Families with children from four years up want a football game that two can play indoors. It has to stand on an ordinary table or on the floor, and one adult must be able to put it away after use. Full-size football tables are too long, too heavy and too high for them. We need a tabletop foosball table: players slide and turn rods with figures on them to drive a ball into the other side's goal. The ball is easy to put into play and to get back after a goal, and each side can keep its score. Children slam the rods, hang on the handles and lean on the ends. A damaged rod must be replaceable at home with hand tools.

It sells in the lower middle of the market, so cost matters a great deal, but it must look like furniture. We make 10,000 a year. We are a games and small-furniture maker with sawing, routing, drilling, gluing, lacquering and packing lines. Outside suppliers do plastics, rubber, castings, sheet metal, wire and tube, turning, plating, printing, textiles and standard hardware.

| Need | Target or limit |
|---|---|
| Length over all | 1,150 mm at most |
| Table top it must stand on | 600 mm deep |
| Width over handles, all drawn out | 1,300 mm at most |
| Height of the rods above the support | 300 to 400 mm |
| Mass | aim 13.5 kg, limit 17 kg |
| Force to slide a rod | 5 N at most |
| Blow at the end of a rod's stroke | 300 N |
| Pull on either end of a rod | 90 N |
| Press down at mid-grip, rod drawn out | 100 N; no bent rod, no tipping |
| Lean on the top of either end | 400 N |
| Finger gap, cabinet to rod-end fittings | 12 mm at least |
| Ball, bought | 34 mm; passages 3 mm wider or more |
| Sag of the field under its own weight | 1 mm at most |
| Toy safety | EN 71-1, over three years |

**Design reasoning**

**How many rods fit between the goals**

The ball sets the scale. It is 34 mm, so its centre runs 17 mm above the field. I want the foot to strike below that, and 5 mm of air under the foot. With the rod 72 mm above the field, the figure reaches 67 mm down. Nothing limits the turn, so feet on neighbouring rods must miss each other: twice 67 plus about 3 mm gives a pitch of 137 mm.

Six rods then need 822 mm between the goals. Each end takes another 87 mm to catch the ball, which makes a cabinet of 996 mm. Eight rods at the same pitch would need 1,270 mm, over the limit, and each extra rod adds about 0.6 kg. So it is six, in a 1-3-3 line-up for each team. Handles alternate between the sides, which puts one player's handles 274 mm apart.

Across the table, 522 mm of clear field takes three figures 145 mm apart. Each rod moves 78 mm either way. That total of 156 mm is more than the spacing, so neighbouring men overlap. The keeper's 26 mm boot reaches 91 mm from the middle, and the goal is 90 mm to each side at its sill. Two collars on his rod stand where the outer men would be and give the same stroke.

The field lies 276 mm up and the rods 348 mm, which suits a child at a low table or kneeling on the floor.

**A cabinet that comes apart**

A moulded cabinet a metre long needs tools that 10,000 a year won't carry, and solid wood moves and costs more. I use decor-faced MDF, sawn and routed. At 12 mm the cabinet boards weigh about 7 kg; at 15 mm they would add 1.7 kg and use up the mass limit.

Each end is a glued box: goal wall, top board, sloping board and end wall, mitred round four cheeks. The sides are not glued. Each is held by six M6 bolts into tee nuts, two wood screws and one brace screw, and sits on dowels that are glued only in the goal walls. With the rods' end fittings and one side off, any rod comes out.

The legs are hollow, 75 mm square, of mitred 9 mm board. Solid pine of that size would weigh about 0.2 kg more per leg. Rubber feet stretch over their ends.

The field is 6 mm MDF with green laminate, lying in grooves on four sides. A strip spanning the 522 mm between the sides would sag about 0.8 mm (taking E as 3,000 MPa). A 22 by 48 mm pine brace under the middle leaves spans of 411 mm to the goal walls, and about 0.3 mm.

**What a slammed rod does**

The rod is half-inch steel tube, S355 in its cold-drawn form (E355+C, which yields at about 510 MPa), chromed. The hard case is 100 N pressed on the grip with the rod drawn out. Mid-grip is then 555 mm from the centre line and the bearing 264 mm, so the moment is 100 × 291 = 29,100 Nmm. On a 1.6 mm wall (section modulus 138 mm³) that is 211 MPa. The weakest section is the keeper rod's tapped collar hole, just inside the bearing: 27,200 Nmm on 81 mm³, or 335 MPa. A 1 mm wall would save 0.8 kg over six rods, but would see about 450 MPa there, too close to yield.

Bare MDF would wear under the rods, so each hole gets an acetal bearing in two halves that press in from both faces and snap together. The bore is 13 mm for 12.7 mm tube. A half-round key stops it turning.

At the end of the stroke the outer man, or the collar, pushes an acetal washer and a 14 mm rubber bumper against the bearing. Its 31 mm flange spreads 300 N over 471 mm² of board, 0.6 MPa. The side passes the blow to the boxes and the brace. I estimate 680 N or more in the brace screw, through leverage. A wood screw in end grain is poor at that, so an M4 screw pulls on a steel cross dowel, which presses on 60 mm² of pine at 11 MPa. The dowel sits 22 mm from the brace's end, and the pine between them is sheared at 2 MPa. A countersunk head would press on 47 mm² of MDF at 14 MPa and could pull into the side, so the screw has a pan head on an 18 mm steel washer. The washer shows, but over its 230 mm² the pressure is 3 MPa.

Figures could be two halves screwed together, but then 140,000 a year need assembling and the screws can work loose. I mould them onto the rod in ABS instead. Two 3 × 20 mm spring pins key each man. Their four ends bear on 44 mm², so 300 N gives 7 MPa. A body this thick would sink as one shot, so a ribbed core goes on first and the team colour over it. The price is that one broken man means a new rod.

The handle is hollow polypropylene, with six ribs inside. Ribs 0.1 mm tight would need about 1 kN to press each handle on, too much for a rod change at home, so they stand 13 mm apart and slide over the tube by hand. One M4 screw, sunk in the underside, holds the handle. It is threaded through both walls of the tube, and its blunt end stops in the far wall of the grip, 2 mm below the surface. A 13 mm tapping screw would bear in the near wall only, and a 300 N pull would put 29 MPa there, which is about where polypropylene yields. In both walls the screw bears on 17.5 mm², at 17 MPa. The far end gets a blunt elastomer cap, bored 11.4 mm and stretched on. At the stop the cap is still 25 mm from the bearing and the handle 65 mm.

**Getting the ball in and back**

A 38 mm lined hole in each side serves the ball. The goal's sill lies 0.5 mm under the field, so a slow ball rolls in. A hard shot meets the sloping board and drops into a deep moulded tray. One trough leading both goals to a single outlet would have to get past the brace and run the length of the table, so each end has its own pocket. The tray's floor lies 39 mm below the lip of the oval opening, so the ball settles below the lip. The tray reaches 47 mm back under the field to give rebounds room. A slider on a rail keeps the score at each end.

Rims, trays, serving liners, rails and sliders are injection moulded; bumpers and feet are pressed rubber. Ball, bolts, screws, steel washers, nuts, pins and dowels are bought.

**Order of assembly**

Bearings and serving liners go into the sides. Each end box is glued up with its rim and tray already in. The field goes between the boxes, one side is bolted on, then the brace is fitted. The rods, with figures, washers and bumpers, enter that side's bearings and the second side closes over them; chamfers lead them in. The legs follow. The handles slide on by hand and are screwed, and the caps are pushed on after them. Scorers and ball come last.

**Check against the brief**

- Length: met, 1,006 mm over the bolt heads.
- Table top: met; the feet span 526 mm.
- Width, handles drawn: met, 1,176 mm.
- Rod height: met, 348 mm.
- Mass: about 15.3 kg (MDF 11, tubes 2.3, the rest 2). The limit is met; the aim of 13.5 kg is missed. Will the buyer accept that? Board about a sixth lighter would reach it. That would take away weight that keeps the table from tipping, but doesn't rule the aim out: 13.5 kg, with the feet's edge 263 mm from the middle, still gives 35 Nm, or 32 with all rods slid to one side, against 29.
- Putting away: to be tried by one adult, lifting by the sides' lower edges.
- Sliding force: to be tested. About 0.6 kg at a friction of 0.3 gives 2 N.
- Blow of 300 N: to be tested. The pins press on the ABS at 7 MPa, against about 40 at yield, and the bearing flanges on the board at only 0.6 MPa. The brace screw's washer presses on the side at 3 MPa. A pull through the handle puts 17 MPa on the polypropylene at its screw, against about 29 at yield. A push meets the steps in the ribs first; they may crush a little, until the screw has taken up its 0.25 mm of play.
- Pull of 90 N: met at the handle, with 5 MPa at the screw. To be tested at the cap, which holds by friction alone: an estimated 230 N new, about 110 N once relaxed.
- Press of 100 N: tipping is met, 29 Nm against 39 Nm from the table's weight, or 36 with all rods slid that way. The rod is met for a single press in E355+C, at 335 MPa against a yield of about 510. The parts list still says plain S355, which yields at 355, and must name the cold-drawn grade. Fatigue at the threaded hole has to be worked out before release.
- Lean of 400 N: met; the sloping board alone, 70 mm tall, would carry it over the full 522 mm at under 5 MPa, against about 20 for MDF.
- Finger gap: met, 25 mm, and 18 mm with the bumper crushed by half.
- Ball passages: met, 38 mm at the tightest.
- Sag: met, about 0.3 mm at most when new. As the field runs on over the brace, it is nearer 0.13 mm, or 0.4 mm if creep triples it. At the goal mouths the field's edge is free over only 216 mm, which adds under 0.1 mm, or 0.3 mm with creep.
- Rod change at home: to be tried with household tools. Three handles and three caps come off to free a side, then the fitting at the rod's other end. Screws and bolts undo with hand tools, and a handle, with 13 mm between its ribs on a 12.7 mm tube, slides off and on by hand. A new cap holds by an estimated 230 N and has to be twisted off. The 0.3 mm of play lets the end of a handle stir about 0.25 mm either way, until its screw draws two ribs against the tube; how firm that stays has to be tried.
- EN 71-1: to be tested.
- Cost: not shown; moulds and parts have yet to be priced.

Two weaknesses are in the play itself. Midway between rods a strip 10 mm wide is out of reach, because a foot meets the ball only up to 63.5 mm from its rod and half the pitch is 68.5 mm. And a keeper held before his goal leaves the corners dead, each about 125 by 136 mm. Letting him sweep the full width would draw the handles far past 1,300 mm. A ball stuck in either place is set by hand at the nearest figure's foot; served again, it could stop in the middle strip, where the serving holes open. Both weaknesses stay open. The corners need sloping pieces that roll the ball back; figures reaching 55 mm, on rods 60 mm above the field and 113 mm apart, would close the strips.

design.py (build123d, millimetres) builds the pieces and their assembly, and ends with product, the parts list, where each made piece names the folder of its shop programs. Its other words: bodies: what moves as one, the first standing still; joins: how the copies of a body hold; joints: a tree, each at 0 in the pose drawn; flexible: thin and springy; stops: copies that meet at the end of a range; order: each copy with the way it comes from, and how far; show: about six seconds of the product at work; carries: the load of its use; yearly: how many are made in a year; spec: the ratings, loads, sizes and flows of such a product. Part 1 of 2:

FILE: design.py
"""Tabletop football table with six rods: an MDF cabinet on four legs, with moulded fittings."""
import math

from build123d import *


# Cabinet. Heights are from the floor, lengths and widths from the centre spot.
LENGTH, WIDTH, HEIGHT = 996, 546, 375
SIDE_H, SIDE_CORNER, SIDE_EDGE_R = 210, 32, 1
BOARD = 12  # MDF; its oak decor foil and edge banding count as finish
INNER = WIDTH - 2 * BOARD
SIDE_Z = HEIGHT - SIDE_H
FIELD_Z = 276
FIELD_T, GROOVE_W, GROOVE_DEPTH, FIELD_TONGUE = 6, 6.5, 5, 4.5
GROOVE_Z = FIELD_Z - FIELD_T + GROOVE_W / 2
BRACE_W, BRACE_H = 22, 48
BRACE_Z = FIELD_Z - FIELD_T - BRACE_H / 2
SERVE_Z = 334

# End boxes: goal wall, top board, sloping board and end wall, mitred round four cheeks
GOAL_X, BOX_TOP, KNEE_Z, SLOPE = 411, 362, 292, 60
BOX_Z = 258  # lower edge of the goal wall, which stands on the legs
BOX_DEPTH = LENGTH / 2 - GOAL_X
SLOPE_W = (BOX_TOP - KNEE_Z) / math.sin(math.radians(SLOPE))
TOP_W = BOX_DEPTH - SLOPE_W * math.cos(math.radians(SLOPE))
GOAL_WALL_H, END_WALL_H = BOX_TOP - BOX_Z, KNEE_Z - SIDE_Z
TOP_MITRE, KNEE_MITRE = SLOPE / 2, (90 - SLOPE) / 2
GOAL_R, GOAL_TOP = 93, 346
SILL_Z = FIELD_Z - 0.5  # just under the field, so that a slow ball rolls in and a hard one stays low
GOAL_CORNER = 3.5  # the router's radius
GROOVE_HALF = GOAL_X + 9  # the groove stops behind the goal wall
SILL_HALF, NOTCH_HALF = 100, 108  # the goal wall has no groove under its sill, and the field no tongue there
OVAL_W, OVAL_H, OVAL_Z = 138, 62, 217

# Legs
LEG, FOOT_H, FOOT_WALL = 75, 65, 2
LEG_BOARD, FOOT_SOLE, FOOT_SQUEEZE = 9, 2, 0.6
LEG_L = BOX_Z - FOOT_SOLE
LEG_X, LEG_Y = (LENGTH - LEG) / 2 - BOARD, (INNER - LEG) / 2
LEG_BLOCK, LEG_BLOCK_T = LEG - 2 * LEG_BOARD, 9
LEG_BLOCK_Z = (FOOT_SOLE, 155)  # both lie below the tee nuts, which are reached through the open top

# Bought washer, dowel, spring pin, tee nut and cross dowel
LARGE_WASHER_HOLE = 6.4  # hole
LARGE_WASHER_D = 18  # outer diameter
LARGE_WASHER_T = 1.6  # thickness
WOOD_DOWEL_D = 6  # diameter, and the drill's
WOOD_DOWEL_L = 25  # length
WOOD_DOWEL_FLUTES = 12  # glue flutes round the dowel (0: plain)
WOOD_DOWEL_FLUTE_R = 0.4  # radius of a flute, which is also its depth
WOOD_DOWEL_CHAMFER = 1  # chamfer at both ends
SPRING_PIN_D = 3  # nominal diameter: that of the drilled hole
SPRING_PIN_L = 20  # length
SPRING_PIN_WALL = 0.6  # wall thickness
SPRING_PIN_CHAMFER = 0.6  # length of the tapered ends
SPRING_PIN_SLOT = 0.36  # slot width, fitted
TEE_NUT_M = 6  # thread, coarse
TEE_NUT_H = 9  # height over all, flange included
TEE_NUT_FLANGE = 19  # flange diameter
TEE_NUT_T = 1.3  # sheet thickness, which the flange stands proud
TEE_NUT_BARREL = 7.7  # barrel diameter
TEE_NUT_PRONG = 6  # prong length in the wood
TEE_NUT_PRONG_W = 4  # prong width at the flange
CROSS_DOWEL_M = 4  # thread's major diameter
CROSS_DOWEL_D = 8  # barrel diameter
CROSS_DOWEL_L = 10  # barrel length
CROSS_DOWEL_E = 5  # thread's axis below the slotted end
CROSS_DOWEL_SLOT = 1.5  # slot width and depth

# Fasteners and their holes
LEG_BOLT_Z, BOX_BOLT_Z = (183, 236), 311
BOLT_D, BOLT_L, BOLT_HOLE = 6, 25, 7.5  # M6 button head, ISO 7380
TEE_HOLE = TEE_NUT_BARREL  # a drive fit
END_SCREW_X, END_SCREW_Z = (LENGTH - BOARD) / 2, 210
SCREW_D, SCREW_L, SCREW_HOLE, SCREW_PILOT, SCREW_PILOT_DEPTH = 4, 40, 4.5, 2.8, 30
SMALL_D, SMALL_L, SMALL_HOLE, SMALL_PILOT, SMALL_PILOT_DEPTH, SMALL_SEAT = 3, 12, 3.3, 2.1, 9.5, 3
TRAY_SCREW_D, TRAY_SCREW_L, TRAY_SCREW_HEAD = 2.9, 13, (5.5, 2.4)
BRACE_SCREW_L, BRACE_SCREW_HEAD = 40, (8, 3.1)  # M4 pan head, ISO 7045
BRACE_WASHER_D, BRACE_WASHER_T, BRACE_WASHER_HOLE = 18, 2, 5.5  # an extra large M5 washer, whose hole the M4 head still covers
BRACE_HOLE, BRACE_HOLE_DEPTH, BARREL_Y = 5, 32, INNER / 2 - 22
BARREL_HOLE, BARREL_HOLE_DEPTH = CROSS_DOWEL_D + 0.2, BRACE_W / 2 + CROSS_DOWEL_L - CROSS_DOWEL_E
COLLAR_SCREW_D, COLLAR_SCREW_L, COLLAR_SCREW_HEAD, COLLAR_HOLE = 4, 20, (8, 3.1), 4.3  # M4 pan head, ISO 7045
HANDLE_SCREW_D, HANDLE_SCREW_L, HANDLE_SCREW_HEAD = 4, 20, (8, 3.1)  # M4 pan head, ISO 7045
DOWEL_Z, DOWEL_IN_SIDE = (298, 330), 7  # glued in the goal wall and dry in the side, which comes off
DOWEL_X = GOAL_X + BOARD / 2
DOWEL_FACE_DEPTH, DOWEL_EDGE_DEPTH = DOWEL_IN_SIDE + 1, WOOD_DOWEL_L - DOWEL_IN_SIDE + 1

# Rods. Along a rod, sizes are from its middle figure.
ROD_D, ROD_Z, ROD_PITCH = 12.7, 348, 137  # half-inch tube
ROD_WALL = 1.6
ROD_X = [(k - 2.5) * ROD_PITCH for k in range(6)]
ROD_Y = [37, -9, 65, -49, 36, -50]
MAN_PITCH, HANDLE_AT = 145, 420
FINGER_ROOM = 25
HANDLE_SEAT, CAP_SEAT, ROD_CHAMFER = 70, 14, 0.8
HANDLE_SCREW_AT, HANDLE_SCREW_SEAT = 50, 10  # a screw sunk in the grip's underside, which bears in both its walls
PIN_Y = (-4.5, 4.5)  # two cross pins key each figure

# Figures: solid, and moulded onto the rod, which they grip as they shrink. Heights are from the rod.
MAN_W, MAN_T, MAN_REACH, MAN_TOP = 36, 24, 67, 44
TORSO = [(-13, 17.5, 26), (-7, 20.5, 26.5), (0, MAN_T, 27), (6, 22, 28), (12, 19, 29), (17, 14.5, 27), (20, 9.5, 19)]  # height, depth, width
SLEEVE_LINE = [(7, 3), (7.3, 9), (6.9, 14), (5.2, 17.5), (2, 19)]  # radius, height
SHORTS = [(8, -25), (8.1, -20), (7.4, -14), (5.5, -8)]
THIGH_LINE = [(5.4, -43), (6, -36), (6.7, -29), (6.9, -20)]
SOCK_LINE = [(4.9, -57), (5.2, -51), (6, -45), (6.2, -41)]
HEAD_LINE = [(5, 14), (5, 22), (7, 26.5), (8, 32), (7.9, 38), (6.5, 42)]
HAIR_LINE = [(6.6, 26), (8.8, 32), (9.4, 38), (8.2, 42.3), (4.5, 43.7)]
V_NECK, V_NECK_RISE = [(0, 10), (7, 19), (4.8, 19), (0, 12.8), (-4.8, 19), (-7, 19)], 0.6
SHOULDERS, STANCE, CUFF_D, BOOT_W, BOOT_T, BOOT_H = 21, 8.4, 20, 26, 11, 12
# A ribbed core is shot first and the figure fused over it, as one shot so thick would sink
CORE_T, CORE_HUB_D, CORE_HUB_L, CORE_RIB_T, CORE_GAP = 4.5, 17, 30, 3, 4
CORE_EDGE = [(9.5, -63.5), (9.5, -58.5), (6.4, -57), (8, -25), (10, -8), (14, 8), (11.5, 16), (2.2, 17), (2.2, 26), (5, 30), (5, 40)]  # half width, height
CORE_RIBS = [(-19, 16, 4.5), (-12, 17, 5.5), (12.5, 20, 6), (31, 7, 4.5), (37, 7, 5)]  # height, width, reach
SLIP_BORE, BORE_DRAFT, MOULD_PLAY = 13, 0.5, 0.3

# Stops, handles and caps
COLLAR_D, COLLAR_L, COLLAR_SCREW_AT = 20, 28, 6
THRUST_D, THRUST_T, THRUST_BORE = 30, 2, 13.3
BUMPER_D, BUMPER_L, SOFT_BORE = 24, 14, 12  # the bumper is 60 Shore A
THRUST_AT = MAN_PITCH + MAN_W / 2
HANDLE_L, GUARD_D, GUARD_T, NECK_D, NECK_L, GRIP_D, GRIP_END_R = 90, 33, 3, 20, 25, 28, 11
GRIP_FLUTES, FLUTE_DEPTH, GRIP_RINGS, GRIP_GROOVE = 12, 2, (42, 59, 75), 1.5
GRIP_BORE, GRIP_END_T, GRIP_RIBS, GRIP_RIB_W, GRIP_FIT = 16.5, 3.5, 6, 2, SLIP_BORE  # hollow, with ribs that slide over the rod
CAP_L, CAP_D, CAP_MOUTH_D, CAP_CONE_L, CAP_FLUTES, CAP_FLUTE_W, CAP_HUB_D = 20, 32, 22, 13, 18, 1.8, 19
CAP_BORE = 11.4  # the cap is 85 Shore A, and holds by its stretch on the dry rod

# Bearings and serving rings: two halves that snap together through the side
BEARING = dict(bore=13, flange=31, hub=4, play=-0.05, fingers=6, land=5)  # both halves are pressed into the side
SERVE = dict(bore=38, flange=49, hub=3.5, play=0.25, fingers=12, land=1)
LINER_WALL, LINER_NECK, LINER_SEAT, FINGER_ROOT, LINER_FLANGE_T = 3, 1.5, 4, 5, 2.5
BARB, BARB_L, SLIT_W, NECK_PLAY = 0.6, 2, 1.2, 0.1
LINER_LEAD = 1.2  # the bevel that leads a rod in
KEY_D, KEYWAY_D, KEYWAY_DEPTH = 4.3, SCREW_HOLE, LINER_SEAT + 1  # a half-round key stops a bearing from turning
BEARING_HOLE, SERVE_HOLE = (liner["bore"] + 2 * LINER_WALL for liner in (BEARING, SERVE))
STROKE = INNER / 2 - BEARING["hub"] - THRUST_AT - THRUST_T - BUMPER_L  # each way from the middle
CAP_AT = WIDTH / 2 + BEARING["hub"] + FINGER_ROOM + STROKE

# Ball return
RIM_LIP, RIM_T, RIM_WALL = 6, 2.5, 2
RIM_BARB, RIM_BARB_W, RIM_BARB_L = 0.8, 30, 3
PARTITION_Y = 97  # a cheek on either side of the goal turns slanting shots into the tray
TRAY_DEPTH, TRAY_WALL, TRAY_FLOOR_W, TRAY_CORNER = 122, 2, 138, 8  # it reaches back under the field, where a rebound dies
TRAY_H, TRAY_FALL, TRAY_DRAFT = 110, 3, 1  # its floor lies more than a ball's height below the oval's lip
TRAY_W, TRAY_TOP = 2 * (PARTITION_Y + TRAY_WALL), BOX_Z - 0.5
TRAY_SCREW_Y, TRAY_EAR, TRAY_EAR_T = 110, 20, 4
BALL_D, BALL_X, BALL_Y = 34, 8, -6

# Scorers
RAIL_L, RAIL_W, RAIL_Z, RAIL_T = 192, 16, 5, 3
POST_L, POST_W, POST_H, POST_CROWN, POST_WALL = 17, 21, 11, 20, 1.8
POST_Y = (RAIL_L - POST_L) / 2
SCORE_X, SCORE_PITCH, SCORES = GOAL_X + TOP_W / 2, 15, 10
SLIDER_L, SLIDER_WINDOW, SLIDER_WALL = 23, 15, 1.5
SLIDER_PLAY, SLIDER_PINCH, SLIDER_HOOK = 0.2, 0.2, 0.8
SLIDER_PAD = 0.5  # it pinches only so far up the rail, where its sides give easily
SLIDER_Y = [-2.5 * SCORE_PITCH, -3.5 * SCORE_PITCH]
SLIDER_STROKE = (RAIL_L - SLIDER_L) / 2 - POST_L

UP = (Align.CENTER, Align.CENTER, Align.MIN)
DOWN = (Align.CENTER, Align.CENTER, Align.MAX)
ALONG_X, ALONG_Y, BACK_Y, FLIP = Rot(0, 90, 0), Rot(-90, 0, 0), Rot(90, 0, 0), Rot(180, 0, 0)


def tan(degrees):
    return math.tan(math.radians(degrees))


def turned(profile):
    """An (r, z) outline revolved about Z."""
    with BuildPart() as body:
        with BuildSketch(Plane.XZ):
            Polygon(*profile, align=None)
        revolve(axis=Axis.Z)
    return body.part


# ---------------------------------------------------------------- boards

# Width, thickness, and the mitre at each long edge
STRIPS = {"goal wall": (GOAL_WALL_H, BOARD, 0, 45), "top": (TOP_W, BOARD, 45, TOP_MITRE), "slope": (SLOPE_W, BOARD, TOP_MITRE, KNEE_MITRE),
          "end wall": (END_WALL_H, BOARD, KNEE_MITRE, 0), "leg": (LEG, LEG_BOARD, 45, 45)}
SIDE_BOLTS = [(s * LEG_X, z) for s in (-1, 1) for z in (*LEG_BOLT_Z, BOX_BOLT_Z)]
SIDE_SCREWS, BRACE_SCREWS = [(s * END_SCREW_X, END_SCREW_Z) for s in (-1, 1)], [(0, BRACE_Z)]
KEYWAYS = [(x, ROD_Z - BEARING_HOLE / 2) for x in ROD_X]
SIDE_DOWELS = [(s * DOWEL_X, z) for s in (-1, 1) for z in DOWEL_Z]
END_BOLTS = [(KNEE_Z - z, s * LEG_Y) for s in (-1, 1) for z in LEG_BOLT_Z]
TRAY_PILOTS = [(KNEE_Z - TRAY_TOP + TRAY_EAR / 2, s * TRAY_SCREW_Y) for s in (-1, 1)]
RAIL_PILOTS = [(TOP_W / 2, s * POST_Y) for s in (-1, 1)]
LEG_NUTS = [(LEG / 2, z - FOOT_SOLE - LEG_L / 2) for z in LEG_BOLT_Z]
CHEEK_NUT = (LEG_X - GOAL_X, BOX_BOLT_Z - BOX_Z)
EARS = [Pos(-TRAY_EAR_T, s * TRAY_SCREW_Y, -TRAY_EAR / 2) * Rot(0, -90, 0) for s in (-1, 1)]
BARRELS = [Pos(BRACE_W / 2, s * BARREL_Y) * ALONG_X for s in (-1, 1)]


def strip_section(kind):
    width, thick, first, second = STRIPS[kind]
    return [(0, 0), (thick * tan(first), -thick), (width - thick * tan(second), -thick), (width, 0)]


def strip(kind, length=INNER):
    """A mitred board, its show face on z = 0, its length along Y."""
    with BuildPart() as board:
        with BuildSketch(Plane.XZ):
            Polygon(*strip_section(kind), align=None)
        extrude(amount=length / 2, both=True)
    return board.part


def on_side(points):
    return [(x, z - SIDE_Z) for x, z in points]


def side_outline():
    with BuildSketch() as outline:
        Rectangle(LENGTH, SIDE_H, align=(Align.CENTER, Align.MIN))
        fillet(outline.vertices().group_by(Axis.Y)[-1], SIDE_CORNER)
    return outline.sketch


def make_side_panel():
    """Its inner face lies on z = 0."""
    with BuildPart() as side:
        extrude(side_outline(), -BOARD)
        fillet(side.edges().filter_by(Plane.XY), SIDE_EDGE_R)
        with BuildSketch():
            with Locations((0, GROOVE_Z - SIDE_Z)):
                SlotOverall(2 * GROOVE_HALF, GROOVE_W)
        extrude(amount=-GROOVE_DEPTH, mode=Mode.SUBTRACT)
        with Locations(on_side((x, ROD_Z) for x in ROD_X)):
            Hole(BEARING_HOLE / 2)
        with Locations(on_side(KEYWAYS)):
            Hole(KEYWAY_D / 2, KEYWAY_DEPTH)
        with Locations((0, SERVE_Z - SIDE_Z)):
            Hole(SERVE_HOLE / 2)
        with Locations(on_side(SIDE_BOLTS)):
            Hole(BOLT_HOLE / 2)
        with Locations(on_side(SIDE_DOWELS)):
            Hole(WOOD_DOWEL_D / 2, DOWEL_FACE_DEPTH)
        with Locations(on_side(BRACE_SCREWS)):
            Hole(SCREW_HOLE / 2)
        with Locations([Pos(x, y, -BOARD) * FLIP for x, y in on_side(SIDE_SCREWS)]):
            CounterSinkHole(SCREW_HOLE / 2, SCREW_D, counter_sink_angle=90)
    return side.part


def goal_outline():
    with BuildSketch() as arch:
        with Locations((GOAL_TOP - GOAL_R - BOX_Z, 0)):
            Circle(GOAL_R)
        split(bisect_by=Plane.YZ.offset(SILL_Z - BOX_Z))
        fillet(arch.vertices().group_by(Axis.X)[0], GOAL_CORNER)
    return arch.sketch


def goal_grooves():
    run = INNER / 2 + GROOVE_W - SILL_HALF
    with BuildSketch() as grooves:
        with Locations([(GROOVE_Z - BOX_Z, s * (SILL_HALF + run / 2)) for s in (-1, 1)]):
            SlotOverall(run, GROOVE_W, rotation=90)
    return grooves.sketch


def board_ends(x, z=-BOARD / 2):
    """A place on each end of a board that spans the cabinet, its Z pointing out."""
    return [Pos(x, s * INNER / 2, z) * Rot(-90 * s, 0, 0) for s in (-1, 1)]


def make_goal_wall():
    with BuildPart() as wall:
        add(strip("goal wall"))
        extrude(goal_outline(), -BOARD, mode=Mode.SUBTRACT)
        extrude(goal_grooves(), -GROOVE_DEPTH, mode=Mode.SUBTRACT)
        with Locations([end for z in DOWEL_Z for end in board_ends(z - BOX_Z)]):
            Hole(WOOD_DOWEL_D / 2, DOWEL_EDGE_DEPTH)
    return wall.part


def make_top_board():
    with BuildPart() as board:
        add(strip("top"))
        with Locations(RAIL_PILOTS):
            Hole(SMALL_PILOT / 2, SMALL_PILOT_DEPTH)
    return board.part


def make_sloping_board():
    return strip("slope")


def oval_outline():
    with BuildSketch() as oval:
        with Locations((KNEE_Z - OVAL_Z, 0)):
            SlotOverall(OVAL_W, OVAL_H, rotation=90)
    return oval.sketch


def make_end_wall():
    with BuildPart() as wall:
        add(strip("end wall"))
        extrude(oval_outline(), -BOARD, mode=Mode.SUBTRACT)
        with Locations(END_BOLTS):
            Hole(BOLT_HOLE / 2)
        with Locations([(x, y, -BOARD) for x, y in TRAY_PILOTS]):
            Hole(SMALL_PILOT / 2, SMALL_PILOT_DEPTH)
        with Locations(board_ends(KNEE_Z - END_SCREW_Z)):
            Hole(SCREW_PILOT / 2, SCREW_PILOT_DEPTH)
    return wall.part


def cheek_outline():
    back, top = BOX_DEPTH - BOARD, GOAL_WALL_H - BOARD
    with BuildSketch() as outline:
        Polygon((BOARD, 0), (back, 0), (back, KNEE_Z - BOX_Z - BOARD * tan(KNEE_MITRE)),
                (TOP_W - BOARD * tan(TOP_MITRE), top), (BOARD, top), align=None)
    return outline.sketch


def make_cheek():  # four back the mitres of an end box, and the outer two take its bolts
    with BuildPart() as cheek:
        extrude(cheek_outline(), -BOARD)
        with Locations(CHEEK_NUT):
            Hole(TEE_HOLE / 2)
    return cheek.part


def field_notches():
    with BuildSketch() as notches:
        with GridLocations(2 * (GOAL_X + FIELD_TONGUE), 0, 2, 1):
            SlotOverall(2 * NOTCH_HALF, 2 * GROOVE_DEPTH, rotation=90)
    return notches.sketch


def make_playfield():  # its green laminate counts as finish
    with BuildPart() as field:
        Box(2 * (GOAL_X + FIELD_TONGUE), INNER + 2 * FIELD_TONGUE, FIELD_T, align=DOWN)
        extrude(field_notches(), -FIELD_T, mode=Mode.SUBTRACT)
    return field.part


def make_brace():  # carries the field and ties the sides together, by a screw and a cross dowel at each end
    with BuildPart() as brace:
        Box(BRACE_W, INNER, BRACE_H)
        with Locations(BARRELS):
            Hole(BARREL_HOLE / 2, BARREL_HOLE_DEPTH)
        with Locations(board_ends(0, 0)):
            Hole(BRACE_HOLE / 2, BRACE_HOLE_DEPTH)
    return brace.part


def make_plain_leg_board():
    return strip("leg", LEG_L)


def make_bolted_leg_board():
    with BuildPart() as board:
        add(make_plain_leg_board())
        with Locations(LEG_NUTS):
            Hole(TEE_HOLE / 2)
    return board.part


def make_leg_block():  # two back the mitres of a leg
    with BuildPart() as block:
        Box(LEG_BLOCK, LEG_BLOCK, LEG_BLOCK_T, align=UP)
    return block.part


# ---------------------------------------------------------------- mouldings on the cabinet

def foot_room():
    with BuildPart() as room:
        with Locations((0, 0, FOOT_SOLE)):
            Box(LEG - 2 * FOOT_SQUEEZE, LEG - 2 * FOOT_SQUEEZE, FOOT_H - FOOT_SOLE, align=UP)
    return room.part


def make_foot():
    with BuildPart() as foot:
        with BuildSketch():
            RectangleRounded(LEG + 2 * FOOT_WALL, LEG + 2 * FOOT_WALL, FOOT_WALL)
        extrude(amount=FOOT_H)
        fillet(foot.edges().group_by(Axis.Z)[0], FOOT_WALL - 0.5)
        add(foot_room(), mode=Mode.SUBTRACT)
    return foot.part


def flange_profile(bore, flange, hub, way):
    """From the wall's face at the rim, over the flange, to the top of the hub."""
    body = bore / 2 + LINER_WALL
    return [(flange / 2, 0), (flange / 2, way * 1.5), (body + 1, way * LINER_FLANGE_T), (body + 0.5, way * hub)]

def liner_sleeve(bore, flange, hub, play, fingers, land):
    """The inner half: flange on z = 0, barbed fingers through the wall. The bore's straight land ends at their roots."""
    r, end, draft = bore / 2, BOARD + hub, (BOARD + hub - FINGER_ROOT) * tan(BORE_DRAFT + 0.05)
    neck, body = r + LINER_NECK, r + LINER_WALL - play
    seat = [(body, 0.6 * land)] if play < 0 else []  # straight where it is pressed in
    with BuildPart() as sleeve:
        add(turned([*flange_profile(bore, flange, hub, -1), (r + LINER_LEAD, -hub), (r + 0.1, 1.5 * LINER_LEAD - hub),
                    (r, FINGER_ROOT - land), (r, FINGER_ROOT), (r + draft, end), (neck - 0.3, end),
                    (neck + BARB, end - BARB_L + 0.5), (neck + BARB, end - BARB_L), (neck, end - BARB_L), (neck, LINER_SEAT),
                    (body - 0.2, LINER_SEAT), *seat, (body, 0)]))
        for k in range(fingers // 2):
            with BuildSketch(Plane.XZ.rotated((0, 0, 360 / fingers * (k + 0.5)))):
                Polygon((-SLIT_W / 2, FINGER_ROOT), (SLIT_W / 2, FINGER_ROOT), (SLIT_W / 2 + 0.2, end), (-SLIT_W / 2 - 0.2, end), align=None)
            extrude(amount=flange, both=True, mode=Mode.SUBTRACT)
    return sleeve.part

def liner_ring(bore, flange, hub, play, fingers, land):
    """The outer half: flange on z = 0, and a step on which the barbs catch."""
    inside, body = bore / 2 + LINER_NECK + NECK_PLAY, bore / 2 + LINER_WALL - play
    step, catch, end = inside + BARB + 0.1, hub - BARB_L - MOULD_PLAY, LINER_SEAT + 0.5 - BOARD
    return turned([*flange_profile(bore, flange, hub, 1), (step, hub), (step, catch), (inside, catch),
                   (inside + 0.12, end), (body - 0.2, end), (body, -land), (body, 0)])


def make_bearing_sleeve():
    with BuildPart() as sleeve:
        add(liner_sleeve(**BEARING))
        with Locations((0, BEARING_HOLE / 2)):
            Cone(KEY_D / 2, KEY_D / 2 - 0.1, LINER_SEAT - 0.5, align=UP)
    return sleeve.part


def make_bearing_ring():
    return liner_ring(**BEARING)


def make_serving_sleeve():
    return liner_sleeve(**SERVE)


def make_serving_ring():
    return liner_ring(**SERVE)


def rim_opening():
    with BuildPart() as opening:
        with BuildSketch(Plane.XY.offset(RIM_T)):
            SlotOverall(OVAL_W - 2 * (MOULD_PLAY + RIM_WALL), OVAL_H - 2 * (MOULD_PLAY + RIM_WALL))
        extrude(amount=-RIM_T - BOARD - RIM_BARB_L, taper=1)
    return opening.part


def make_pocket_rim():
    """Its flange lies on z = 0; two barbs catch behind the end wall."""
    edge, catch, end = OVAL_H / 2, -BOARD - MOULD_PLAY, -BOARD - RIM_BARB_L
    with BuildPart() as rim:
        with BuildSketch():
            SlotOverall(OVAL_W + 2 * RIM_LIP, OVAL_H + 2 * RIM_LIP)
        extrude(amount=RIM_T)
        fillet(rim.edges().group_by(Axis.Z)[-1], 1.2)
        with BuildSketch():
            SlotOverall(OVAL_W - 2 * MOULD_PLAY, OVAL_H - 2 * MOULD_PLAY)
        extrude(amount=end, taper=0.6)
        with BuildSketch(Plane.YZ):
            Polygon((edge - 1, catch), (edge - 1, end), (edge - 0.6, end), (edge + RIM_BARB, catch - 0.5), (edge + RIM_BARB, catch), align=None)
            mirror(about=Plane.YZ)
        extrude(amount=RIM_BARB_W / 2, both=True)
        add(rim_opening(), mode=Mode.SUBTRACT)
    return rim.part


def tray_body(wall):
    """The tray's outside, or with a wall the room within it. Its rim lies on z = 0 and its front on x = 0; the floor falls to the front."""
    with BuildPart() as body:
        for z, width in ((0, TRAY_W), (-TRAY_H, TRAY_FLOOR_W)):
            draw = -z * tan(TRAY_DRAFT)
            front, back = wall + draw / 2 * bool(wall), TRAY_DEPTH - wall - draw
            with BuildSketch(Plane.XY.offset(z)) as section:
                with Locations((-front, 0)):
                    Rectangle(back - front, width - 2 * wall, align=(Align.MAX, Align.CENTER))
                fillet(section.vertices().group_by(Axis.X)[0], TRAY_CORNER - wall)
        loft(ruled=True)
        split(bisect_by=Plane((0, 0, wall - TRAY_H), z_dir=(TRAY_FALL, 0, TRAY_DEPTH)))
        fillet(body.faces().sort_by(Axis.Z)[0].edges().sort_by(Axis.X)[:-1], TRAY_CORNER - 2 - wall)
    return body.part


def tray_window():
    """What is cut from the tray's front, round the pocket rim and its barbs."""
    with BuildPart() as window:
        with BuildSketch(Plane.YZ) as outline:
            with Locations((0, OVAL_Z - OVAL_H / 2 - 2 * RIM_BARB - TRAY_TOP)):
                Trapezoid(OVAL_W + 4 * RIM_BARB, TRAY_H, 90 + TRAY_DRAFT, align=(Align.CENTER, Align.MIN))
            fillet(outline.vertices().group_by(Axis.Y)[0], OVAL_H / 2)
        extrude(amount=-TRAY_EAR_T)
    return window.part


def make_ball_tray():  # a deep cup under the goal
    with BuildPart() as tray:
        add(tray_body(0))
        with BuildSketch(Plane.YZ):
            with Locations((0, -TRAY_EAR)):
                Trapezoid(2 * TRAY_SCREW_Y + TRAY_EAR, TRAY_EAR, 92, align=(Align.CENTER, Align.MIN))
        extrude(amount=-TRAY_EAR_T)
        add(tray_body(TRAY_WALL), mode=Mode.SUBTRACT)
        add(tray_window(), mode=Mode.SUBTRACT)
        with Locations(EARS):
            Hole(SMALL_HOLE / 2)
    return tray.part


def post_block(wall):
    """A crowned end block of the score rail, or with a wall the room under it."""
    with BuildPart() as block:
        with BuildSketch():
            RectangleRounded(POST_W - 2 * wall, POST_L - 2 * wall, 2.5 - wall)
        extrude(amount=POST_H + 1, taper=1)
        with Locations((0, 0, POST_H - POST_CROWN)):
            Cylinder(POST_CROWN - wall, 2 * POST_L, rotation=(90, 0, 0), mode=Mode.INTERSECT)
        if wall:
            Cone(4.6, 4.8, POST_H, align=UP, mode=Mode.SUBTRACT)  # the screw's boss
    return block.part


def make_score_rail():
    with BuildPart() as rail:
        with Locations((0, 0, RAIL_Z)):
            Box(RAIL_W, 2 * POST_Y, RAIL_T, align=UP)
        with Locations((0, 0, RAIL_Z + RAIL_T)):
            with GridLocations(0, SCORE_PITCH, 1, SCORES):
                Box(RAIL_W / 2, 1.2, 0.4, align=DOWN, mode=Mode.SUBTRACT)
        with GridLocations(0, 2 * POST_Y, 1, 2):
            add(post_block(0))
            add(post_block(POST_WALL), mode=Mode.SUBTRACT)
            add(turned([(0, 0), (SMALL_HOLE / 2, 0), (SMALL_HOLE / 2, SMALL_SEAT - SMALL_D + SMALL_HOLE / 2), (SMALL_D, SMALL_SEAT),
                        (SMALL_D + 0.15, SMALL_SEAT), (SMALL_D + 0.3, POST_H + 1), (0, POST_H + 1)]), mode=Mode.SUBTRACT)
    return rail.part


def make_score_slider():
    """A frame whose sides pinch the rail and hook under it; z = 0 is the rail's underside."""
    inside, pinch, hook = RAIL_W / 2 + SLIDER_PLAY, RAIL_W / 2 - SLIDER_PINCH, RAIL_W / 2 - SLIDER_HOOK
    top, foot = RAIL_T + SLIDER_WALL, -2.5
    with BuildPart() as slider:
        with BuildSketch(Plane.XY.offset(foot)):
            RectangleRounded(2 * (inside + SLIDER_WALL), SLIDER_L, 1)
        extrude(amount=top - foot, taper=1)
        fillet(slider.edges().group_by(Axis.Z)[-1], 0.6)
        with BuildSketch(Plane.XZ):
            with Locations((0, foot)):
                Trapezoid(2 * inside + 0.2, RAIL_T - foot, 89, align=(Align.CENTER, Align.MIN))
        extrude(amount=SLIDER_L / 2, both=True, mode=Mode.SUBTRACT)
        Box(2 * inside, SLIDER_WINDOW, top, align=UP, mode=Mode.SUBTRACT)
        with BuildSketch(Plane.XZ):
            Polygon((inside + 0.5, foot), (inside + 0.5, RAIL_T - 0.5), (inside, RAIL_T - 0.5), (pinch, SLIDER_PAD), (pinch, -MOULD_PLAY),
                    (hook, -MOULD_PLAY), (hook, -MOULD_PLAY - 0.5), (inside + 0.1, foot), align=None)
            mirror(about=Plane.YZ)
        extrude(amount=SLIDER_WINDOW / 4, both=True)
    return slider.part


# ---------------------------------------------------------------- the rods and what they carry

ROD_FROM, ROD_TO = -HANDLE_AT - HANDLE_SEAT, CAP_AT + CAP_SEAT
PIN_HOLES = [Pos(0, y) * ALONG_X for y in PIN_Y]
COLLAR_HOLES = [Pos(0, s * (MAN_PITCH + COLLAR_SCREW_AT)) * ALONG_X for s in (-1, 1)]
PILOT_HOLE = Pos(0, -HANDLE_AT - HANDLE_SCREW_AT, -ROD_D / 2) * FLIP
HANDLE_HOLE = Pos(0, -HANDLE_SCREW_SEAT, HANDLE_SCREW_AT) * BACK_Y
THREE_MEN, KEEPER = [Pos(0, n * MAN_PITCH) for n in (-1, 0, 1)], [Pos()]


def drilled_tube(men):
    with BuildPart() as rod:
        with BuildSketch(Plane.XZ.offset(-ROD_FROM)):
            Circle(ROD_D / 2)
            Circle(ROD_D / 2 - ROD_WALL, mode=Mode.SUBTRACT)
        extrude(amount=ROD_FROM - ROD_TO)
        chamfer(rod.edges().filter_by(GeomType.CIRCLE).group_by(SortBy.RADIUS)[-1], ROD_CHAMFER)
        with Locations([man * hole for man in men for hole in PIN_HOLES]):
            Hole(SPRING_PIN_D / 2)
        with Locations(PILOT_HOLE):
            Hole(HANDLE_SCREW_D / 2)  # tapped through both walls
    return rod.part


def make_rod():
    return drilled_tube(THREE_MEN)


def make_keeper_rod():
    """Tapped through both walls for the screws of its collars."""
    with BuildPart() as rod:
        add(drilled_tube(KEEPER))
        with Locations(COLLAR_HOLES):
            Hole(COLLAR_SCREW_D / 2)
    return rod.part


def rounded(line, crown=0.3):
    """A smooth (r, z) line revolved about Z; its ends are crowned for draft."""
    with BuildPart() as body:
        with BuildSketch(Plane.YZ):
            with BuildLine():
                Spline(*line)
                Polyline(line[-1], (0, line[-1][1] + crown), (0, line[0][1] - crown), line[0])
            make_face()
        revolve(axis=Axis.Z)
    return body.part


def barrel_on_rod(d, length):
    """A round body along Y, its ends drafted and bevelled."""
    end = [(0, length / 2), (ROD_D / 2 + 0.3, length / 2), (d / 2 - 0.8, length / 2 - 0.2), (d / 2, length / 2 - 1)]
    return BACK_Y * turned(end + [(r, -y) for r, y in reversed(end)])


def pinned_rod(length):
    """The room that rod and pins take in a figure."""
    with BuildPart() as room:
        Cylinder(ROD_D / 2, length, rotation=(90, 0, 0))
        with Locations(PIN_HOLES):
            Cylinder(SPRING_PIN_D / 2, SPRING_PIN_L)
    return room.part


def core_blank():
    """A hub, a web that reaches into head and legs, and ribs across it."""
    with BuildPart() as core:
        with BuildSketch(Plane.YZ):
            Polygon(*CORE_EDGE, *[(-y, z) for y, z in reversed(CORE_EDGE)], align=None)
            SlotCenterPoint((0, THIGH_LINE[0][1]), (0, SOCK_LINE[0][1]), CORE_GAP, mode=Mode.SUBTRACT)
        extrude(amount=CORE_T / 2, both=True)
        for z, width, reach in CORE_RIBS:
            with BuildSketch(Plane.YZ):
                with Locations((0, z)):
                    Rectangle(width, CORE_RIB_T)
            extrude(amount=reach, both=True, taper=2)
        add(barrel_on_rod(CORE_HUB_D, CORE_HUB_L))
    return core.part


def make_figure_core():
    with BuildPart() as core:
        add(core_blank())
        add(pinned_rod(MAN_W), mode=Mode.SUBTRACT)
    return core.part


def figure_boot():
    with BuildPart() as boot:
        with BuildSketch(Plane.YZ):
            with Locations((0, BOOT_H / 2 - MAN_REACH)):
                RectangleRounded(BOOT_W, BOOT_H, 3)
        extrude(amount=BOOT_T / 2, both=True, taper=3)
        with BuildSketch(Plane.XZ):
            with Locations((0, -MAN_REACH)):
                Polygon((3, 0), (BOOT_T, 0), (BOOT_T, 2 * BOOT_H), align=None)
            mirror(about=Plane.YZ)
        extrude(amount=BOOT_W, both=True, mode=Mode.SUBTRACT)
    return boot.part


def figure_shirt():
    with BuildPart() as shirt:
        for z, depth, width in TORSO:
            with BuildSketch(Plane.XY.offset(z)):
                RectangleRounded(depth, width, 0.45 * depth)
        loft()
        with BuildSketch(Plane.XZ):  # draft on shoulders and hem
            for z, way in ((TORSO[-1][0], 1), (TORSO[0][0], -1)):
                Polygon((-MAN_T, z - 0.8 * way), (0, z - 0.1 * way), (MAN_T, z - 0.8 * way), (0, z + way), align=None)
        extrude(amount=MAN_W, both=True, mode=Mode.SUBTRACT)
    with BuildPart() as neck:
        with BuildSketch(Plane.YZ):
            Polygon(*V_NECK, align=None)
        extrude(amount=MAN_T)
        add(Pos(V_NECK_RISE, 0) * shirt.part, mode=Mode.INTERSECT)
    return shirt.part + neck.part


def figure_blank():
    """A player who faces +X, with the rod along Y."""
    with BuildPart() as hair:
        add(rounded(HAIR_LINE))
        with BuildSketch(Plane.XZ):
            Polygon((-12, 28), (-12, 20), (12, 20), (12, 38), (0.5, 35), (0.5, 27), align=None)
        extrude(amount=12, both=True, mode=Mode.SUBTRACT)
    with BuildPart() as man:
        add(figure_shirt())
        with GridLocations(0, SHOULDERS, 1, 2):
            add(rounded(SLEEVE_LINE))
        add(barrel_on_rod(CUFF_D, MAN_W))
        for line in (SHORTS, THIGH_LINE, SOCK_LINE):
            with GridLocations(0, STANCE, 1, 2):
                add(rounded(line))
        add(figure_boot())
        add(rounded(HEAD_LINE))
        add(hair.part)
        with Locations(Pos(6.5, 0, 30.5) * ALONG_X):
            Cone(2.6, 0.8, 3.3, align=UP)  # nose
        with Locations((0, -8, 31), (0, 8, 31)):
            Sphere(2)  # ears
    return man.part


def make_figure():
    with BuildPart() as man:
        add(figure_blank())
        add(core_blank() + pinned_rod(MAN_W), mode=Mode.SUBTRACT)
    return man.part


def collar_blank():
    """z = 0 is where an outer figure would stand; the wide end carries the thrust washer."""
    inner, outer, draft = MAN_W / 2 - COLLAR_L, MAN_W / 2, COLLAR_L * tan(BORE_DRAFT)
    return turned([(SLIP_BORE / 2, inner), (COLLAR_D / 2 - 0.6, inner), (COLLAR_D / 2, inner + 0.6),
                   (COLLAR_D / 2 + draft, outer), (SLIP_BORE / 2 + draft, outer)])


def make_keeper_collar():
    with BuildPart() as collar:
        add(collar_blank())
        with Locations(Pos(0, 0, COLLAR_SCREW_AT) * ALONG_X):
            Hole(COLLAR_HOLE / 2)
    return collar.part


def make_thrust_washer():
    with BuildPart() as washer:
        Cylinder(THRUST_D / 2, THRUST_T, align=UP)
        Hole(THRUST_BORE / 2)
    return washer.part


def make_bumper():
    with BuildPart() as bumper:
        Cylinder(BUMPER_D / 2, BUMPER_L, align=UP)
        fillet(bumper.edges().filter_by(GeomType.CIRCLE), 1)
        Hole(SOFT_BORE / 2)
    return bumper.part


def handle_room():
    """The drafted hollow, less its ribs: their crests are straight, lead the rod in, and step in to stop it."""
    mouth, fit, end = GRIP_BORE / 2, GRIP_FIT / 2, HANDLE_L - GRIP_END_T
    with BuildPart() as rib:
        with BuildSketch(Plane.XZ):
            Polygon((mouth + 1, 0), (fit + 0.8, 0), (fit, 3), (fit, HANDLE_SEAT), (fit - ROD_WALL, HANDLE_SEAT),
                    (fit - ROD_WALL - 0.2, end), (mouth + 1, end), align=None)
        extrude(amount=GRIP_RIB_W / 2, both=True)
    with BuildPart() as room:
        Cone(mouth, mouth - end * tan(BORE_DRAFT), end, align=UP)
        with PolarLocations(0, GRIP_RIBS):
            add(rib.part, mode=Mode.SUBTRACT)
    return room.part


def make_handle():
    """Pushed onto the rod and screwed to it; the guard's face lies on z = 0."""
    r, g = GRIP_D / 2, GRIP_GROOVE
    rings = [p for z in GRIP_RINGS for p in ((r, z - g), (r - g + 0.3, z), (r, z + g))]
    with BuildPart() as flute:
        with BuildLine(Plane.XZ) as path:
            Line((r, NECK_L), (r, HANDLE_L - GRIP_END_R))
            CenterArc((r - GRIP_END_R, HANDLE_L - GRIP_END_R), GRIP_END_R, 0, 42)
        with BuildSketch(Plane.XY.offset(NECK_L)):
            Polygon((r - FLUTE_DEPTH, 0), (r + 0.5, -2), (r + 0.5, 2), align=None)
        sweep(path=path.wire())
    with BuildPart() as handle:
        with BuildSketch(Plane.XZ) as profile:
            Polygon((0, 0), (GRIP_BORE / 2 + 1, 0), (GUARD_D / 2 - 1, 0.4), (GUARD_D / 2, 1), (GUARD_D / 2, GUARD_T - 1), (NECK_D / 2 + 1.5, GUARD_T),
                    (NECK_D / 2, GUARD_T + 2), (NECK_D / 2, NECK_L - 1), (r - 2, NECK_L + 1), (r, NECK_L + 5), *rings,
                    (r, HANDLE_L), (0, HANDLE_L), align=None)
            fillet(profile.vertices().group_by(Axis.Y)[-1].sort_by(Axis.X)[-1], GRIP_END_R)
        revolve(axis=Axis.Z)
        with PolarLocations(0, GRIP_FLUTES):
            add(flute.part, mode=Mode.SUBTRACT)
        add(handle_room(), mode=Mode.SUBTRACT)
        with Locations(HANDLE_HOLE):
            Hole(SCREW_HOLE / 2, HANDLE_SCREW_L + 0.5)  # it ends blind in the far wall
            Cone(HANDLE_SCREW_HEAD[0] / 2 + 0.2, HANDLE_SCREW_HEAD[0] / 2 + 0.3, r - HANDLE_SCREW_SEAT, align=UP, mode=Mode.SUBTRACT)
    return handle.part


def make_end_cap():
    """Stretched onto the rod. Its mouth lies on z = 0; a cone cored out to ribs, and rings on the face."""
    r, mouth = CAP_D / 2, CAP_MOUTH_D / 2
    with BuildPart() as flute:
        with BuildSketch(Plane.YZ.offset(CAP_HUB_D / 2)):
            Trapezoid(CAP_FLUTE_W, CAP_CONE_L - 1, 89, align=(Align.CENTER, Align.MIN))
        extrude(amount=r)
    with BuildPart() as cap:
        add(turned([(CAP_BORE / 2, 0), (mouth, 0), (r, CAP_CONE_L), (r - 0.05, CAP_L - 4), (r - 1.5, CAP_L - 2.2), (11.5, CAP_L - 1.5),
                    (11.2, CAP_L - 3), (10, CAP_L - 3), (9.7, CAP_L - 1), (6.5, CAP_L - 0.5), (6.2, CAP_L - 2), (5, CAP_L - 2),
                    (4.7, CAP_L - 0.3), (0, CAP_L), (0, CAP_SEAT), (CAP_BORE / 2, CAP_SEAT)]))
        with PolarLocations(0, CAP_FLUTES, start_angle=180 / CAP_FLUTES):
            add(flute.part, mode=Mode.SUBTRACT)
    return cap.part


# ---------------------------------------------------------------- bought parts

def make_bolt():
    with BuildPart() as bolt:
        add(rounded([(5.25, 0), (4.6, 1.5), (2.1, 3.3)], crown=0))
        Cylinder(BOLT_D / 2, BOLT_L, align=DOWN)
        with BuildSketch(Plane.XY.offset(1.2)):
            RegularPolygon(2, 6, major_radius=False)
        extrude(amount=3, mode=Mode.SUBTRACT)
    return bolt.part


def make_large_washer_washer():
    with BuildPart() as washer:
        Cylinder(LARGE_WASHER_D / 2, LARGE_WASHER_T, align=(Align.CENTER, Align.CENTER, Align.MIN))
        fillet(washer.edges().filter_by(GeomType.CIRCLE).sort_by(Axis.Z)[-1], 0.2 * LARGE_WASHER_T)  # the punch rolls one edge over
        Hole(LARGE_WASHER_HOLE / 2)
    return washer.part


def make_tee_nut_nut():  # four prongs, lanced from its flange, bite 6 into the board and stop it turning; only their gaps are drawn
    """Driven in from behind, so that the bolt pulls the flange against the board."""
    r = TEE_NUT_FLANGE / 2
    with BuildPart() as nut:
        with BuildSketch():
            Circle(r)
            with PolarLocations(0, 4):
                Polygon((r - TEE_NUT_PRONG_W, 0), (r + 1.5, 0), (r, TEE_NUT_PRONG), align=None, mode=Mode.SUBTRACT)
        extrude(amount=TEE_NUT_T)
        Cylinder(TEE_NUT_BARREL / 2, TEE_NUT_H - TEE_NUT_T, align=DOWN)
        Hole(TEE_NUT_M / 2)
    return nut.part

def make_cross_dowel_barrel():
    with BuildPart() as barrel:
        Cylinder(CROSS_DOWEL_D / 2, CROSS_DOWEL_L, align=DOWN)
        chamfer(barrel.edges().filter_by(GeomType.CIRCLE), 0.5)
        with Locations(Location((0, 0, -CROSS_DOWEL_E), (0, 90, 0))):  # the cross thread
            Cylinder(CROSS_DOWEL_M / 2, 2 * CROSS_DOWEL_D, mode=Mode.SUBTRACT)
        Box(2 * CROSS_DOWEL_D, CROSS_DOWEL_SLOT, 2 * CROSS_DOWEL_SLOT, mode=Mode.SUBTRACT)  # the slot shows which way the thread runs
    return barrel.part

def make_wood_dowel_dowel():
    with BuildPart() as dowel:
        with BuildSketch():
            Circle(WOOD_DOWEL_D / 2)
            for k in range(WOOD_DOWEL_FLUTES):
                a = 2 * math.pi * (k + 0.5) / WOOD_DOWEL_FLUTES
                with Locations((WOOD_DOWEL_D / 2 * math.cos(a), WOOD_DOWEL_D / 2 * math.sin(a))):
                    Circle(WOOD_DOWEL_FLUTE_R, mode=Mode.SUBTRACT)
        extrude(amount=WOOD_DOWEL_L / 2, both=True)
        with BuildPart(mode=Mode.INTERSECT):  # a wider rod whose chamfers trim the ends
            Cylinder(WOOD_DOWEL_D / 2 + 1, WOOD_DOWEL_L)
            chamfer(edges().filter_by(GeomType.CIRCLE), WOOD_DOWEL_CHAMFER + 1)
    return dowel.part


def make_spring_pin_pin():
    with BuildPart() as pin:
        with Locations((0, 0, -SPRING_PIN_L / 2)):
            Cylinder(SPRING_PIN_D / 2, SPRING_PIN_L)
            chamfer(pin.edges().filter_by(GeomType.CIRCLE), SPRING_PIN_CHAMFER, 0.5 * SPRING_PIN_WALL)
            Cylinder(SPRING_PIN_D / 2 - SPRING_PIN_WALL, SPRING_PIN_L, mode=Mode.SUBTRACT)
        with Locations((0, -SPRING_PIN_D / 2, -SPRING_PIN_L / 2)):
            Box(SPRING_PIN_SLOT, SPRING_PIN_D, SPRING_PIN_L, mode=Mode.SUBTRACT)
    return pin.part


def make_brace_screw():
    return pan_screw(CROSS_DOWEL_M, BRACE_SCREW_L, BRACE_SCREW_HEAD, 0.5)


def make_brace_washer():
    with BuildPart() as washer:
        Cylinder(BRACE_WASHER_D / 2, BRACE_WASHER_T, align=UP)
        Hole(BRACE_WASHER_HOLE / 2)
    return washer.part


def pan_screw(d, length, head, point):
    r, high = head[0] / 2, head[1]
    with BuildPart() as screw:
        add(turned([(0, -length), (d / 2 - point / 2, -length), (d / 2, point - length), (d / 2, 0), (r, 0), (r, 0.45 * high),
                    (0.85 * r, 0.8 * high), (0.6 * r, high), (0, high)]))
        with Locations((0, 0, high)):
            with PolarLocations(0, 2, angular_range=180):
                Box(d, d / 5, high / 2, align=DOWN, mode=Mode.SUBTRACT)
    return screw.part


def make_collar_screw():
    return pan_screw(COLLAR_SCREW_D, COLLAR_SCREW_L, COLLAR_SCREW_HEAD, 0.5)


def make_handle_screw():
    return pan_screw(HANDLE_SCREW_D, HANDLE_SCREW_L, HANDLE_SCREW_HEAD, 0.5)


def make_tray_screw():
    return pan_screw(TRAY_SCREW_D, TRAY_SCREW_L, TRAY_SCREW_HEAD, 2.3)


def wood_screw(d, length):
    with BuildPart() as screw:
        add(turned([(0, 0), (0, -length), (0.15, -length), (d / 2, 1.2 * d - length), (d / 2, -d / 2), (d, 0)]))
        with PolarLocations(0, 2, angular_range=180):
            Box(d, d / 5, d / 3, align=DOWN, mode=Mode.SUBTRACT)
    return screw.part


def make_cabinet_screw():
    return wood_screw(SCREW_D, SCREW_L)


def make_fitting_screw():
    return wood_screw(SMALL_D, SMALL_L)


def make_ball():
    with BuildPart() as ball:
        Sphere(BALL_D / 2)
    return ball.part


# ---------------------------------------------------------------- where things stand

HALVES = [Rot(0, 0, 0), Rot(0, 0, 180)]  # the right end and the near side, then the left end and the far side
SIDES = [h * Location(Plane((0, -INNER / 2, SIDE_Z), x_dir=(-1, 0, 0), z_dir=(0, 1, 0))) for h in HALVES]
GOAL_WALLS = [h * Pos(GOAL_X, 0, BOX_Z) * Rot(0, -90, 0) for h in HALVES]
TOPS = [h * Pos(GOAL_X, 0, BOX_TOP) for h in HALVES]
SLOPES = [t * Pos(TOP_W, 0) * Rot(0, SLOPE, 0) for t in TOPS]
END_WALLS = [h * Pos(LENGTH / 2, 0, KNEE_Z) * ALONG_X for h in HALVES]
CHEEKS = [h * Pos(GOAL_X, y, BOX_Z) * BACK_Y for h in HALVES for y in (-INNER / 2, INNER / 2 - BOARD)]
PARTITIONS = [h * Pos(GOAL_X, y, BOX_Z) * BACK_Y for h in HALVES for y in (-PARTITION_Y - BOARD, PARTITION_Y)]
RIMS = [h * Location(Plane((LENGTH / 2, 0, OVAL_Z), x_dir=(0, -1, 0), z_dir=(1, 0, 0))) for h in HALVES]
TRAYS = [h * Pos(LENGTH / 2 - BOARD, 0, TRAY_TOP) for h in HALVES]
RAILS = [Pos(s * SCORE_X, 0, BOX_TOP) for s in (1, -1)]
CORNERS = [(1, -1), (1, 1), (-1, 1), (-1, -1)]
LEGS = [Pos(sx * LEG_X, sy * LEG_Y) * Rot(0, 0, 90 * k) for k, (sx, sy) in enumerate(CORNERS)]
LEG_FACES = [Rot(0, 0, 90 * k) * Pos(-LEG / 2, -LEG / 2, FOOT_SOLE + LEG_L / 2) * BACK_Y for k in range(4)]
BOLTED_FACES = [leg * face for leg in LEGS for face in LEG_FACES[:2]]


def outside(points):
    """Places on the outer faces of both sides, with Z pointing out."""
    return [side * Pos(x, y, -BOARD) * FLIP for side in SIDES for x, y in on_side(points)]


BOLTS = outside(SIDE_BOLTS) + [wall * Pos(*p) for wall in END_WALLS for p in END_BOLTS]
NUTS = [face * Pos(*p, -LEG_BOARD) * FLIP for face in BOLTED_FACES for p in LEG_NUTS]
NUTS += [cheek * Pos(*CHEEK_NUT) * (Pos() if k % 2 else Pos(0, 0, -BOARD) * FLIP) for k, cheek in enumerate(CHEEKS)]
BEARINGS, SERVES = outside([(x, ROD_Z) for x in ROD_X]), outside([(0, SERVE_Z)])
RODS = [Pos(x, y, ROD_Z) * HALVES[k % 2] for k, (x, y) in enumerate(zip(ROD_X, ROD_Y))]  # blue and red in turn
KEEPERS = (0, 5)
MEN = [[rod * man for man in (KEEPER if k in KEEPERS else THREE_MEN)] for k, rod in enumerate(RODS)]
ROD_ENDS = [rod * way for rod in RODS for way in (BACK_Y, ALONG_Y)]
COLLAR_SEAT = COLLAR_D / 2 + (COLLAR_L - MAN_W / 2 + COLLAR_SCREW_AT + COLLAR_SCREW_HEAD[0] / 2) * tan(BORE_DRAFT)

if __name__ == "__main__":
    side, goal_wall, top, slope, end_wall = make_side_panel(), make_goal_wall(), make_top_board(), make_sloping_board(), make_end_wall()
    cheek, bolted, plain, block, foot = make_cheek(), make_bolted_leg_board(), make_plain_leg_board(), make_leg_block(), make_foot()
    sleeve, ring, serving_sleeve, serving_ring = make_bearing_sleeve(), make_bearing_ring(), make_serving_sleeve(), make_serving_ring()
    rim, tray, rail, slider = make_pocket_rim(), make_ball_tray(), make_score_rail(), make_score_slider()
    rod, keeper_rod, pin, core, figure = make_rod(), make_keeper_rod(), make_spring_pin_pin(), make_figure_core(), make_figure()
    collar, thrust, bumper, handle, cap = make_keeper_collar(), make_thrust_washer(), make_bumper(), make_handle(), make_end_cap()
    bolt, washer, nut, dowel = make_bolt(), make_large_washer_washer(), make_tee_nut_nut(), make_wood_dowel_dowel()
    screw, small_screw, tray_screw, collar_screw = make_cabinet_screw(), make_fitting_screw(), make_tray_screw(), make_collar_screw()
    handle_screw, brace_screw, brace_washer, barrel = make_handle_screw(), make_brace_screw(), make_brace_washer(), make_cross_dowel_barrel()
    assembly = Compound(children=[
        *[at * side for at in SIDES],  # Side panel
        *[at * goal_wall for at in GOAL_WALLS],  # Goal wall
        *[at * top for at in TOPS],  # Top board
        *[at * slope for at in SLOPES],  # Sloping board
        *[at * end_wall for at in END_WALLS],  # End wall
        *[at * cheek for at in CHEEKS + PARTITIONS],  # Cheek
        Pos(0, 0, FIELD_Z) * make_playfield(),  # Playfield-1
        Pos(0, 0, BRACE_Z) * make_brace(),  # Brace-1
        *[at * bolted for at in BOLTED_FACES],  # Bolted leg board
        *[leg * face * plain for leg in LEGS for face in LEG_FACES[2:]],  # Plain leg board
        *[leg * Pos(0, 0, z) * block for leg in LEGS for z in LEG_BLOCK_Z],  # Leg block
        *[leg * foot for leg in LEGS],  # Foot
        *[at * Pos(0, 0, -BOARD) * sleeve for at in BEARINGS],  # Bearing sleeve
        *[at * ring for at in BEARINGS],  # Bearing ring
        *[at * Pos(0, 0, -BOARD) * serving_sleeve for at in SERVES],  # Serving sleeve
        *[at * serving_ring for at in SERVES],  # Serving ring
        *[at * rim for at in RIMS],  # Pocket rim
        *[at * tray for at in TRAYS],  # Ball tray
        *[at * rail for at in RAILS],  # Score rail
        *[at * Pos(0, y, RAIL_Z) * slider for at, y in zip(RAILS, SLIDER_Y)],  # Score slider
        *[at * rod for at in RODS[1:-1]],  # Rod
        *[RODS[k] * keeper_rod for k in KEEPERS],  # Keeper rod
        *[at * hole * Pos(0, 0, SPRING_PIN_L / 2) * pin for row in MEN for at in row for hole in PIN_HOLES],  # Spring pin
        *[at * core for row in MEN for at in row],  # Figure core
        *[at * figure for row in MEN[0::2] for at in row],  # Blue figure
        *[at * figure for row in MEN[1::2] for at in row],  # Red figure
        *[at * Pos(0, 0, MAN_PITCH) * collar for at in ROD_ENDS[:2] + ROD_ENDS[-2:]],  # Keeper collar
        *[at * Pos(0, 0, THRUST_AT) * thrust for at in ROD_ENDS],  # Thrust washer
        *[at * Pos(0, 0, THRUST_AT + THRUST_T) * bumper for at in ROD_ENDS],  # Bumper
        *[at * Pos(0, 0, HANDLE_AT) * handle for at in ROD_ENDS[0::2]],  # Handle
        *[at * Pos(0, 0, HANDLE_AT) * HANDLE_HOLE * handle_screw for at in ROD_ENDS[0::2]],  # Handle screw
        *[at * Pos(0, 0, CAP_AT) * cap for at in ROD_ENDS[1::2]],  # End cap
        *[RODS[k] * at * Pos(0, 0, COLLAR_SEAT) * collar_screw for k in KEEPERS for at in COLLAR_HOLES],  # Collar screw
        *[at * Pos(0, 0, LARGE_WASHER_T) * bolt for at in BOLTS],  # Bolt
        *[at * washer for at in BOLTS],  # Washer
        *[at * nut for at in NUTS],  # Tee nut
        *[at * screw for at in outside(SIDE_SCREWS)],  # Cabinet screw
